Installers in data halls and telecom rooms run optical patch cords between racks in covered plastic raceway. Where a run turns, they need a 90-degree elbow that turns in the plane of its floor. Fixed with its floor against a wall, it takes a level run down to a rack. Cords arrive with connectors fitted, so they must be laid in from the open side, and links stay live while the cover is off. The elbow must not bend a cord too tightly, nick it or trap it. It is used indoors and needs no seal. It is yellow, to mark fibre apart from copper.

Volume is 20,000 a year. The maker is a general plastics firm with moulding, extrusion, thermoforming, machining and sheet-metal work, its own toolroom, and the usual resin, hardware and finishing suppliers.

The elbow fits the existing 50 x 50 range. The joiner at each mouth is a U-shaped outside sleeve with three ramped catches, in mid-floor and at mid-height of each side. The lids of the next ducts butt level with one mouth and 3 mm outside the other.

| Item | Target or limit |
|---|---|
| Channel at mouths | 50 mm wide within 1, 50 mm high |
| Outside width in joiner | 54 mm within 1 |
| Openings for catches | 30 x 4.5 mm, long side along the end, 5 mm from it |
| Cord bend radius (cord makers' limit) | 30 mm or more everywhere |
| Thinnest cord | 1.6 mm; no gap at the cover may admit it |
| Overall size, covered | 110 x 110 x 60 mm at most |
| Mass | 65 g at most |
| Cords and a hand laying them | 20 N on floor or inner side |
| Palm on closed cover | 100 N |
| Cover, by hand without tools | on with 30 N at most; off with 5 to 30 N |
| Fire | UL 94 V-0, halogen-free |

The designer's answer:

**What the cords ask of the corner**

A cord pulled tight lies against the inside of the turn, so that surface sets the bend. A mitred corner cut from straight duct is the simplest elbow, but its inner edge has no radius at all and it fails. I need a curved inner wall.

The limit is 30 mm, and it must hold over the full wall height. A moulded wall needs draft, so this one leans, and I also want its top bevelled on the cord side so that no square edge meets a jacket. With a nominal 32 mm, the leaning face comes down to 31.7 mm and the top of the bevel to 30.5 mm. A nominal 31 mm would put the bevel at 29.5 mm, so 32 mm is the least for an unloaded wall. But a tight cord can lean the wall back by some 10 mm, so I take 42 mm, about the most that the 110 mm limit allows. The face then comes down to 41.7 mm and the top of the bevel to 40.5 mm, at the price of 16 mm more run and some 8 g.

The outer wall is concentric, at 92 mm. A square outer corner fits the same footprint, but it adds about 12 cm³ of floor, lid and wall. That is 14 g, and it takes the elbow to about 77 g, over the limit. Each end gets a 10 mm straight leg, which holds the catch openings on flat walls.

**Two mouldings**

The cords come with connectors, so a closed tube is out. The choice is an open trough with some kind of lid. A hinge needs a straight axis, and the only straight stretches of wall top here are 10 mm long. A sliding lid is trapped between the neighbouring lids. Screws need tools. That leaves a lid that lifts straight off and snaps on.

For material, 1 mm steel over the same 260 cm² of surface weighs 205 g. PVC contains chlorine. I choose a halogen-free grade of PC-ABS V0, coloured yellow right through, for both pieces. Extrusion can't make the bend, and thermoforming would leave the openings and catches as second operations. Injection moulding forms everything at once. At 45 s a shot, 20,000 troughs take 250 hours, so one cavity for each piece is enough.

**The trough**

The range's 50 mm inside and 54 mm outside fix the wall at 2 mm, and I carry that through the floor. A 3 mm outside corner radius over a 1 mm inside one keeps the thickness even round the corner.

The mould opens square to the floor. The walls have 0.75 degree of draft, which opens each one by 0.65 mm over the channel height. I set the true width at the middle of the wall openings, so the error is shared: the channel is 49.3 mm wide at the floor and 50.6 mm where the bevels start. The end faces have 0.5 degree for the same reason and lean back by 0.45 mm at the top.

The floor openings are formed where the mould halves meet. The wall openings face sideways, so each needs a slide, four in all. They narrow toward the cords, so that the slides draw outward. The gate goes under the middle of the floor, away from both the cords and the catch strips. Ejectors push on 8 mm spots beside the floor openings. Their marks are sunk 0.15 mm, so nothing stands up under the cords.

**A snap in which the wall does the bending**

A lip inside each lid skirt must pass a bead on the outside of each wall top. Something has to give by the overlap. For 10 mm of length, a 1.3 mm skirt that hangs 3 mm to its lip needs about 240 N to move 0.5 mm (3EI/L³, with E at 2,400 MPa). The 2 mm wall, standing 47 mm from the floor to its bead, needs about 0.2 N. So the tall wall is the spring, and the skirts can stay short. At 0.5 mm its root strain is 1.5 x 2 x 0.5 / 47², or 0.07%, which it can take for any number of openings. The skirt foot ends 6 mm above the wall openings.

The bead stands out 0.7 mm. Its upper side slopes at about 16 degrees from the wall, for an easy push on. Its underside is at 45 degrees, so a straight pull cams the wall in and frees the lid without a release. I place that ramp 0.1 mm into the lip's ramp, so the sprung wall draws the lid down on the wall tops and it doesn't rattle. The draft along the legs lets this fade to about 0.04 mm at the mouths.

The bead is free in the mould: the parting runs along its crest, and each half draws away from it. The lid's lips are true undercuts. On the legs a forked slide enters from each mouth and forms a 0.5 mm lip. No straight slide can follow the bend, so there the lip must be stripped off the core. Stripping 0.5 mm would strain the short skirt by about 10%, and 0.2 mm takes about 4%. The bend gets 0.2 mm. Even that is near the yield strain of PC-ABS, so it is to be proved on the first lids, and the lip lowered if they tear or stay spread.

**Keeping the lid in place and cords out of the gap**

The lid could still creep round the bend, and a hand gripping the walls could draw them off the joiner's catches. Four lugs under the plate, near the mouths, stop the first and, while the lid is on, limit the second. A plain lug inside the wall, with room for the wall to lean in, would stand 1.65 mm into the channel. I let each 1 mm lug into a notch 1.1 mm deep. It then stands just under 0.5 mm proud of the wall face, though more against the bevel in the top 2 mm, and its tip is rounded to turn cords away.

The gap behind the lug is 0.65 mm. It has to exceed the 0.5 mm lip, or the wall can't lean in far enough, and it has to be too small for a 1.6 mm cord. The price is a wall only 0.9 mm thick behind each notch.

**Assembly**

Both pieces are moulded and degated, and sample troughs are tried in a joiner at each end. The trough stands on its floor and the lid is pressed down until both skirts click. On site the joiners go on, the lid comes off, the cords are laid in and the lid goes back. Nothing is bought in but resin. The lid ends level with one mouth and 3 mm past the other, as the neighbouring lids require.

**Check against the brief**

The model that follows draws the beads at the height they are meant to finish at. The fitting of the beads to the first lids is still to be done and holds up its release.

- Mouths: met up to the bevels, at 49.3 to 50.6 mm wide; the bevels open the top 2 mm to 53 mm, over the 51 mm limit, and the buyer must be asked whether that strip may stand; if not, the bevels must stop short of the mouths. The height is 50 mm.
- Joiner fit: the outside is 53.3 mm at the underside and 54.5 mm at the foot of the lid's skirts, 48 mm up, so the width is met for a joiner that ends below them. The brief gives neither its height nor its reach, and past 10 mm from the end the walls curve, so the buyer must confirm both. The openings are 30 x 4.5 mm, 5 mm from the end at the floor and 4.6 mm at the top of the wall openings, because the end face leans. The catch fit is to be tested.
- Bend radius: met by the unloaded wall, with 40.5 mm at the worst place. With the lid off, 20 N at the top would lean a flat 50 mm length of this wall back by about 10 mm, which still leaves 30 mm, and the curve stiffens it. At a nominal 32 mm only 0.5 mm could be spared, and the curve would have to stiffen the wall twentyfold. At 42 mm the flat sum leaves no margin, so the curved wall's lean has to be worked out, and the radius under load is still to be tested. In its top 6 mm a tight cord also crosses the ends of the lugs, about 0.5 mm proud, or of the open notches; whether it kinks or is nicked there is to be tested.
- Gaps at the lid: met; 0.65 mm round a lug, and 1.3 mm at one end if the lid slides fully over.
- Nicks: not shown; the model leaves the cord-side edges of the openings, notches and mouths square, and they must be eased, in the mould or after it, before release.
- Size: met; 109.3 x 106.3 x 54 mm.
- Mass: to be confirmed on the resin's card; 53 cm³ at 1.2 g/cm³ is about 63 g, so the resin may weigh no more than 1.22 g/cm³.
- 20 N from cords: met for strength, by calculation, except behind the notches. On the floor the worst place is the 5 mm strip outside an opening: 20 x 30 / 8 over 5 x 2² / 6 gives 23 MPa, against a yield above 50. Weld lines form in these strips, so samples get tested. On the inner wall, 20 N at the top shared by 50 mm of wall gives 30 MPa. A push on the 0.9 mm wall behind a notch alone gives 20 x 5.65 over 13.3 x 0.9² / 6, or 63 MPa, if only its foot holds it. That is over yield, so the help from the notch's ends has to be worked out, and the notch made shallower if it falls short; then it is to be tested.
- Palm of 100 N: met by calculation. Spread across the 53 mm span and 50 mm of length, it gives 20 MPa in the plate and about 1.3 MPa on the wall tops. A single thumb at the middle of a mouth is not covered; the lid should be pressed over its walls.
- Lid on: to be tested; I estimate 5 to 6 N.
- Lid off: to be tested; I estimate 11 to 19 N. With both mouldings 0.14 mm off and high friction it could reach 37 N, over the limit. It can then be peeled from one mouth. Mouldings off the other way could let go below 5 N. The two errors add up to 0.28 mm, so the mould is first cut for beads 0.3 mm low, standing out 0.4 mm, and is then deepened to suit the first lids. That brings the estimate back to 11 to 19 N.
- V-0, halogen-free: to be confirmed on the resin's card at 0.8 mm, the thinnest section, not at 2 mm.

Two more weak spots stay open. Squeezing the walls at a mouth moves them 0.65 mm and frees the lips there, though the other mouth still holds; I have to ask the buyer if that is enough. And a joiner that clamped the wall ends rigidly would take away the spring and raise the pull, so the first samples are tried with joiners on; if the pull passes 30 N, the beads on the legs must finish lower.

design.py (build123d, millimetres) builds the pieces and their assembly, and ends with product, the parts list, where each made piece names the folder of its shop programs. Its other words: bodies: what moves as one, the first standing still; joins: how the copies of a body hold; order: each copy with the way it comes from, and how far; stands: false if it is held, hung or bolted down; mounted: what a wall, door or bench holds; part_of: the larger machine; carries: the load of its use; yearly: how many are made in a year; spec: the ratings, loads, sizes and flows of such a product; tools: tool points with their payload.

FILE: design.py
"""90-degree elbow with snap-on lid for 50 x 50 fibre raceway."""
from math import degrees, radians, sin, tan

from build123d import *


RESIN = {"material": "PC-ABS V0", "finish": "#f6ee0a plastic"}

# Channel: two straight legs and a quarter turn; the mouths lie on y = 0 and x = 0
CHANNEL = 50  # inside height, and inside width at the middle of the wall slots
WALL = 2
BEND_R = 42  # cord side of the inner wall; fibre needs 30, and a tight cord may lean the wall back by 10
LEG = 10
CORNER_R = 3
BEVEL_W, BEVEL_H = 1.2, 2  # cord side of the wall tops
WALL_DRAFT = 0.75
END_DRAFT = 0.5  # end faces, and along the lips of the legs
DRAFT = 1  # slots, skirts, lugs and notches

# Slots for the catches of the system's 50 x 50 joiner
SLOT_L, SLOT_W, SLOT_EDGE = 30, 4.5, 5
SLOT_R = 0.5  # takes the notch out of the end strips

# Ejector marks beside the floor slots
MARK_D, MARK_PITCH = 8, 39
MARK_DEPTH = 0.15

# Lid
PLATE, LID_H, SKIRT, LID_R = 2, 6, 1.3, 1
OVERHANG = 3  # past the second mouth
ROOT_R = 0.5  # inside corners of skirts, lips, beads and notches

# Lugs: each is let into a notch in the wall top, so that it keys the lid and leaves no slit for a cord
LUG_H, LUG_T, LUG_EDGE = 5, 1, 5
LUG_L, LUG_R = 12, 0.3  # length and root radius
TIP_R = 0.4  # turns a cord away from the wall as the lid goes down
NOTCH = 1.1  # leaves the lug under 0.5 proud of the wall
LUG_GAP = 0.65  # more than LIP: the tall wall leans in freely as its bead passes the lip

# Snap: a round lip inside each skirt rides over a bead on the wall top; both are ramped, so a pull frees the lid
LIP = 0.5  # on the legs, where the mould's slides form it
BEND_LIP = 0.2  # in the bend, where it is stripped off the mould's core
PLAY = 0.2  # between lip and wall
RAMP = 45  # the catching faces, degrees from the pull
PRELOAD = 0.1  # the bead's ramp is drawn into the lip's: the sprung walls hold the lid down
BEAD_LAND = 0.5

LEAN = tan(radians(WALL_DRAFT))
END_LEAN = tan(radians(END_DRAFT))
TAPER = tan(radians(DRAFT))
MID_R = BEND_R + CHANNEL / 2
MID = LEG + MID_R
SLOT_AT = SLOT_EDGE + SLOT_W / 2
SLOT_Z = WALL + CHANNEL / 2
TOP = WALL + CHANNEL
LID_TOP = TOP + PLATE
LID_FOOT = LID_TOP - LID_H
LIP_R = (SKIRT + LIP) / 2
LIP_Z = LID_FOOT + LIP_R
BEAD = PLAY + LIP  # as finished; the mould is first cut for 0.3 less, then deepened to suit the first lids
RISE = 1 / tan(radians(RAMP))
RAMP_TOP = LIP_Z + LIP * RISE
CREST_Z = RAMP_TOP - PRELOAD / sin(radians(RAMP))
BEAD_FOOT = CREST_Z - BEAD * RISE

BEND_START = Plane.XZ.offset(-LEG).shift_origin((MID, LEG, 0))
BEND_AXIS = Axis((LEG, LEG, 0), (0, 0, 1))
DIAGONAL = Plane((0, 0, 0), z_dir=(1, -1, 0))
LEGS = [Location((MID, 0)), Location((0, MID), -90)]  # middle of each mouth, y pointing inward


def outside(z):
    """Half the trough's outside width at height z."""
    return CHANNEL / 2 + WALL + (z - SLOT_Z) * LEAN


def inside(z):
    """Half the channel's width at height z."""
    return outside(z) - WALL


CREST = outside(BEAD_FOOT) + BEAD  # half the width over the beads, and between the skirts
FLANK = CREST + SKIRT  # half the lid's width


def corner(section, z):
    """The outermost corner of a half section at height z."""
    return section.vertices().filter_by_position(Axis.Y, z - 0.01, z + 0.01).sort_by(Axis.X)[-1]


def elbow(section, first=LEG, second=LEG):
    """A section carried along the first leg, round the bend and along the second leg."""
    start = BEND_START * section
    with BuildPart() as run:
        extrude(start, first, dir=(0, -1, 0))
        revolve(start, BEND_AXIS, 90)
        extrude(start.rotate(BEND_AXIS, 90), second, dir=(-1, 0, 0))
    return run.part


def end_faces(z, overhang=0):
    """The drafted planes of the two ends, rising from height z."""
    return Plane((0, 0, z), z_dir=(0, 1, -END_LEAN)), Plane((-overhang, 0, z), z_dir=(1, 0, -END_LEAN))


def lugs(grown=0):
    """The roots of the four lugs, each following its wall into the bend."""
    with BuildSketch(Plane.YX.offset(-TOP)) as roots:
        for side in 1, -1:
            radius = MID_R + side * (inside(TOP) + NOTCH - LUG_GAP - LUG_T / 2)
            with BuildLine(mode=Mode.PRIVATE) as spine:
                Line((LEG + radius, LUG_EDGE + LUG_T / 2), (LEG + radius, LEG))
                CenterArc((LEG, LEG), radius, 0, degrees((LUG_EDGE + LUG_L - LUG_T / 2 - LEG) / radius))
            SlotArc(spine.wire(), LUG_T + 2 * grown)
        mirror(about=DIAGONAL)
    return roots.sketch


def trough_section():
    with BuildSketch() as section:
        with BuildLine():
            Polyline((0, 0), (outside(0), 0), (outside(BEAD_FOOT), BEAD_FOOT), (CREST, CREST_Z),
                     (CREST, CREST_Z + BEAD_LAND), (outside(TOP), TOP), (inside(TOP) + BEVEL_W, TOP),
                     (inside(TOP - BEVEL_H), TOP - BEVEL_H), (inside(WALL), WALL), (0, WALL), close=True)
        make_face()
        fillet(corner(section, 0), CORNER_R)
        fillet(corner(section, WALL), CORNER_R - WALL)
        fillet(corner(section, BEAD_FOOT), ROOT_R)
        mirror(about=Plane.YZ)
    return section.sketch


def wall_slot(side):
    """The first leg's slot in the outer (1) or inner (-1) wall, narrowing toward the cords."""
    with BuildPart() as slot:
        with BuildSketch(Plane((MID + side * outside(TOP), SLOT_AT, SLOT_Z), (0, 1, 0), (-side, 0, 0))):
            RectangleRounded(SLOT_W, SLOT_L, SLOT_R)
        extrude(amount=2 * WALL, taper=DRAFT)
    return slot.part


def notches():
    """The seats of the lid's lugs."""
    with BuildPart() as seats:
        extrude(lugs(LUG_GAP), LUG_H + LUG_GAP, taper=DRAFT)
        fillet(seats.edges().group_by(Axis.Z)[0], ROOT_R)
    return seats.part


def make_trough():
    with BuildPart() as trough:
        add(elbow(trough_section()))
        for end in end_faces(0):
            split(bisect_by=end)
        for slot in wall_slot(1), wall_slot(-1):
            add([slot, slot.mirror(DIAGONAL)], mode=Mode.SUBTRACT)
        with BuildSketch(Plane.XY.offset(WALL)), Locations(*LEGS), Locations((0, SLOT_AT)):
            RectangleRounded(SLOT_L, SLOT_W, SLOT_R)
        extrude(amount=-WALL, taper=DRAFT, mode=Mode.SUBTRACT)
        with BuildSketch(Plane.XY.offset(WALL)), Locations(*LEGS), Locations((0, SLOT_AT)):
            with GridLocations(MARK_PITCH, 0, 2, 1):
                Circle(MARK_D / 2)
        extrude(amount=-MARK_DEPTH, mode=Mode.SUBTRACT)
        add(notches(), mode=Mode.SUBTRACT)
    return trough.part


def lid_section():
    """The plate and two skirts as thick as their round lips."""
    with BuildSketch() as section:
        with BuildLine():
            Polyline((FLANK, LIP_Z), (FLANK - (LID_TOP - LIP_Z) * TAPER, LID_TOP), (0, LID_TOP), (0, TOP),
                     (CREST - LIP, TOP), (CREST - LIP, LIP_Z))
            ThreePointArc((CREST - LIP, LIP_Z), (FLANK - LIP_R, LID_FOOT), (FLANK, LIP_Z))
        make_face()
        fillet(corner(section, LID_TOP), LID_R)
        mirror(about=Plane.YZ)
    return section.sketch


def room(side, lip):
    """The section of the room under the plate, from the middle to the outer (1) or inner (-1) skirt and its lip."""
    ridge = RAMP_TOP - lip * RISE
    with BuildSketch() as section:
        Polygon((0, LID_FOOT), (CREST - lip + (ridge - LID_FOOT) * TAPER, LID_FOOT), (CREST - lip, ridge),
                (CREST, RAMP_TOP), (CREST - (TOP - RAMP_TOP) * TAPER, TOP), (0, TOP), align=None)
        fillet([corner(section, TOP), corner(section, RAMP_TOP)], ROOT_R)
    return BEND_START * (section.sketch if side > 0 else section.sketch.mirror(Plane.YZ))


def make_lid():
    with BuildPart() as lid:
        add(elbow(lid_section(), second=LEG + OVERHANG))
        for end in end_faces(LID_FOOT, OVERHANG):
            split(bisect_by=end)
        for side in 1, -1:
            revolve(room(side, BEND_LIP), BEND_AXIS, 90, mode=Mode.SUBTRACT)
            # Over the legs' lips the room widens toward the mouths, as draft for the slides
            groove = extrude(room(side, BEAD), LEG + OVERHANG + 1, dir=(side * END_LEAN, -1, 0), mode=Mode.PRIVATE)
            add([groove, groove.mirror(DIAGONAL)], mode=Mode.SUBTRACT)
        extrude(lugs(), LUG_H, taper=DRAFT)
        fillet(lid.edges(Select.LAST).group_by(Axis.Z)[-1], LUG_R)
        fillet(lid.edges().group_by(Axis.Z)[0], TIP_R)
    return lid.part


if __name__ == "__main__":
    assembly = Compound(children=[
        Location((0, 0, 0)) * make_trough(),  # Trough-1
        Location((0, 0, 0)) * make_lid(),  # Lid-1
    ])

product = {
    "name": "90-degree elbow with lid for 50 x 50 fibre raceway",
    "yearly": 20000,
    "pieces": {"Trough": {"folder": "trough", **RESIN}, "Lid": {"folder": "lid", **RESIN}},
    "bodies": {"elbow": ["Trough-1", "Lid-1"]},
    "joins": [["Lid-1", "Trough-1", "snap"]],
    "order": [{"put": ["Trough-1"]}, {"put": ["Lid-1"], "from": [0, 0, 1], "travel": 2 * LID_H}],
    "part_of": "fibre raceway",
    "stands": False, "mounted": ["Trough-1"],  # it hangs in a joiner at each mouth
    "carries": [{"on": ["Trough-1"], "newtons": 20}],  # cords, and a hand laying them
    # Passive; the mouths follow the system's own joiner, not a public standard
    "spec": {"size": [MID + FLANK + OVERHANG, MID + FLANK, LID_TOP], "grams": 63,
             "loads": [{"on": "Lid-1", "newtons": 100, "way": [0, 0, -1]}],  # a hand pressing the lid home
             # The lid is pulled off by its skirts, with no release; the trough comes out of its two joiners
             "swap": {"pull": [0, 0, 1], "grip": "Lid-1", "tools": False}},
}
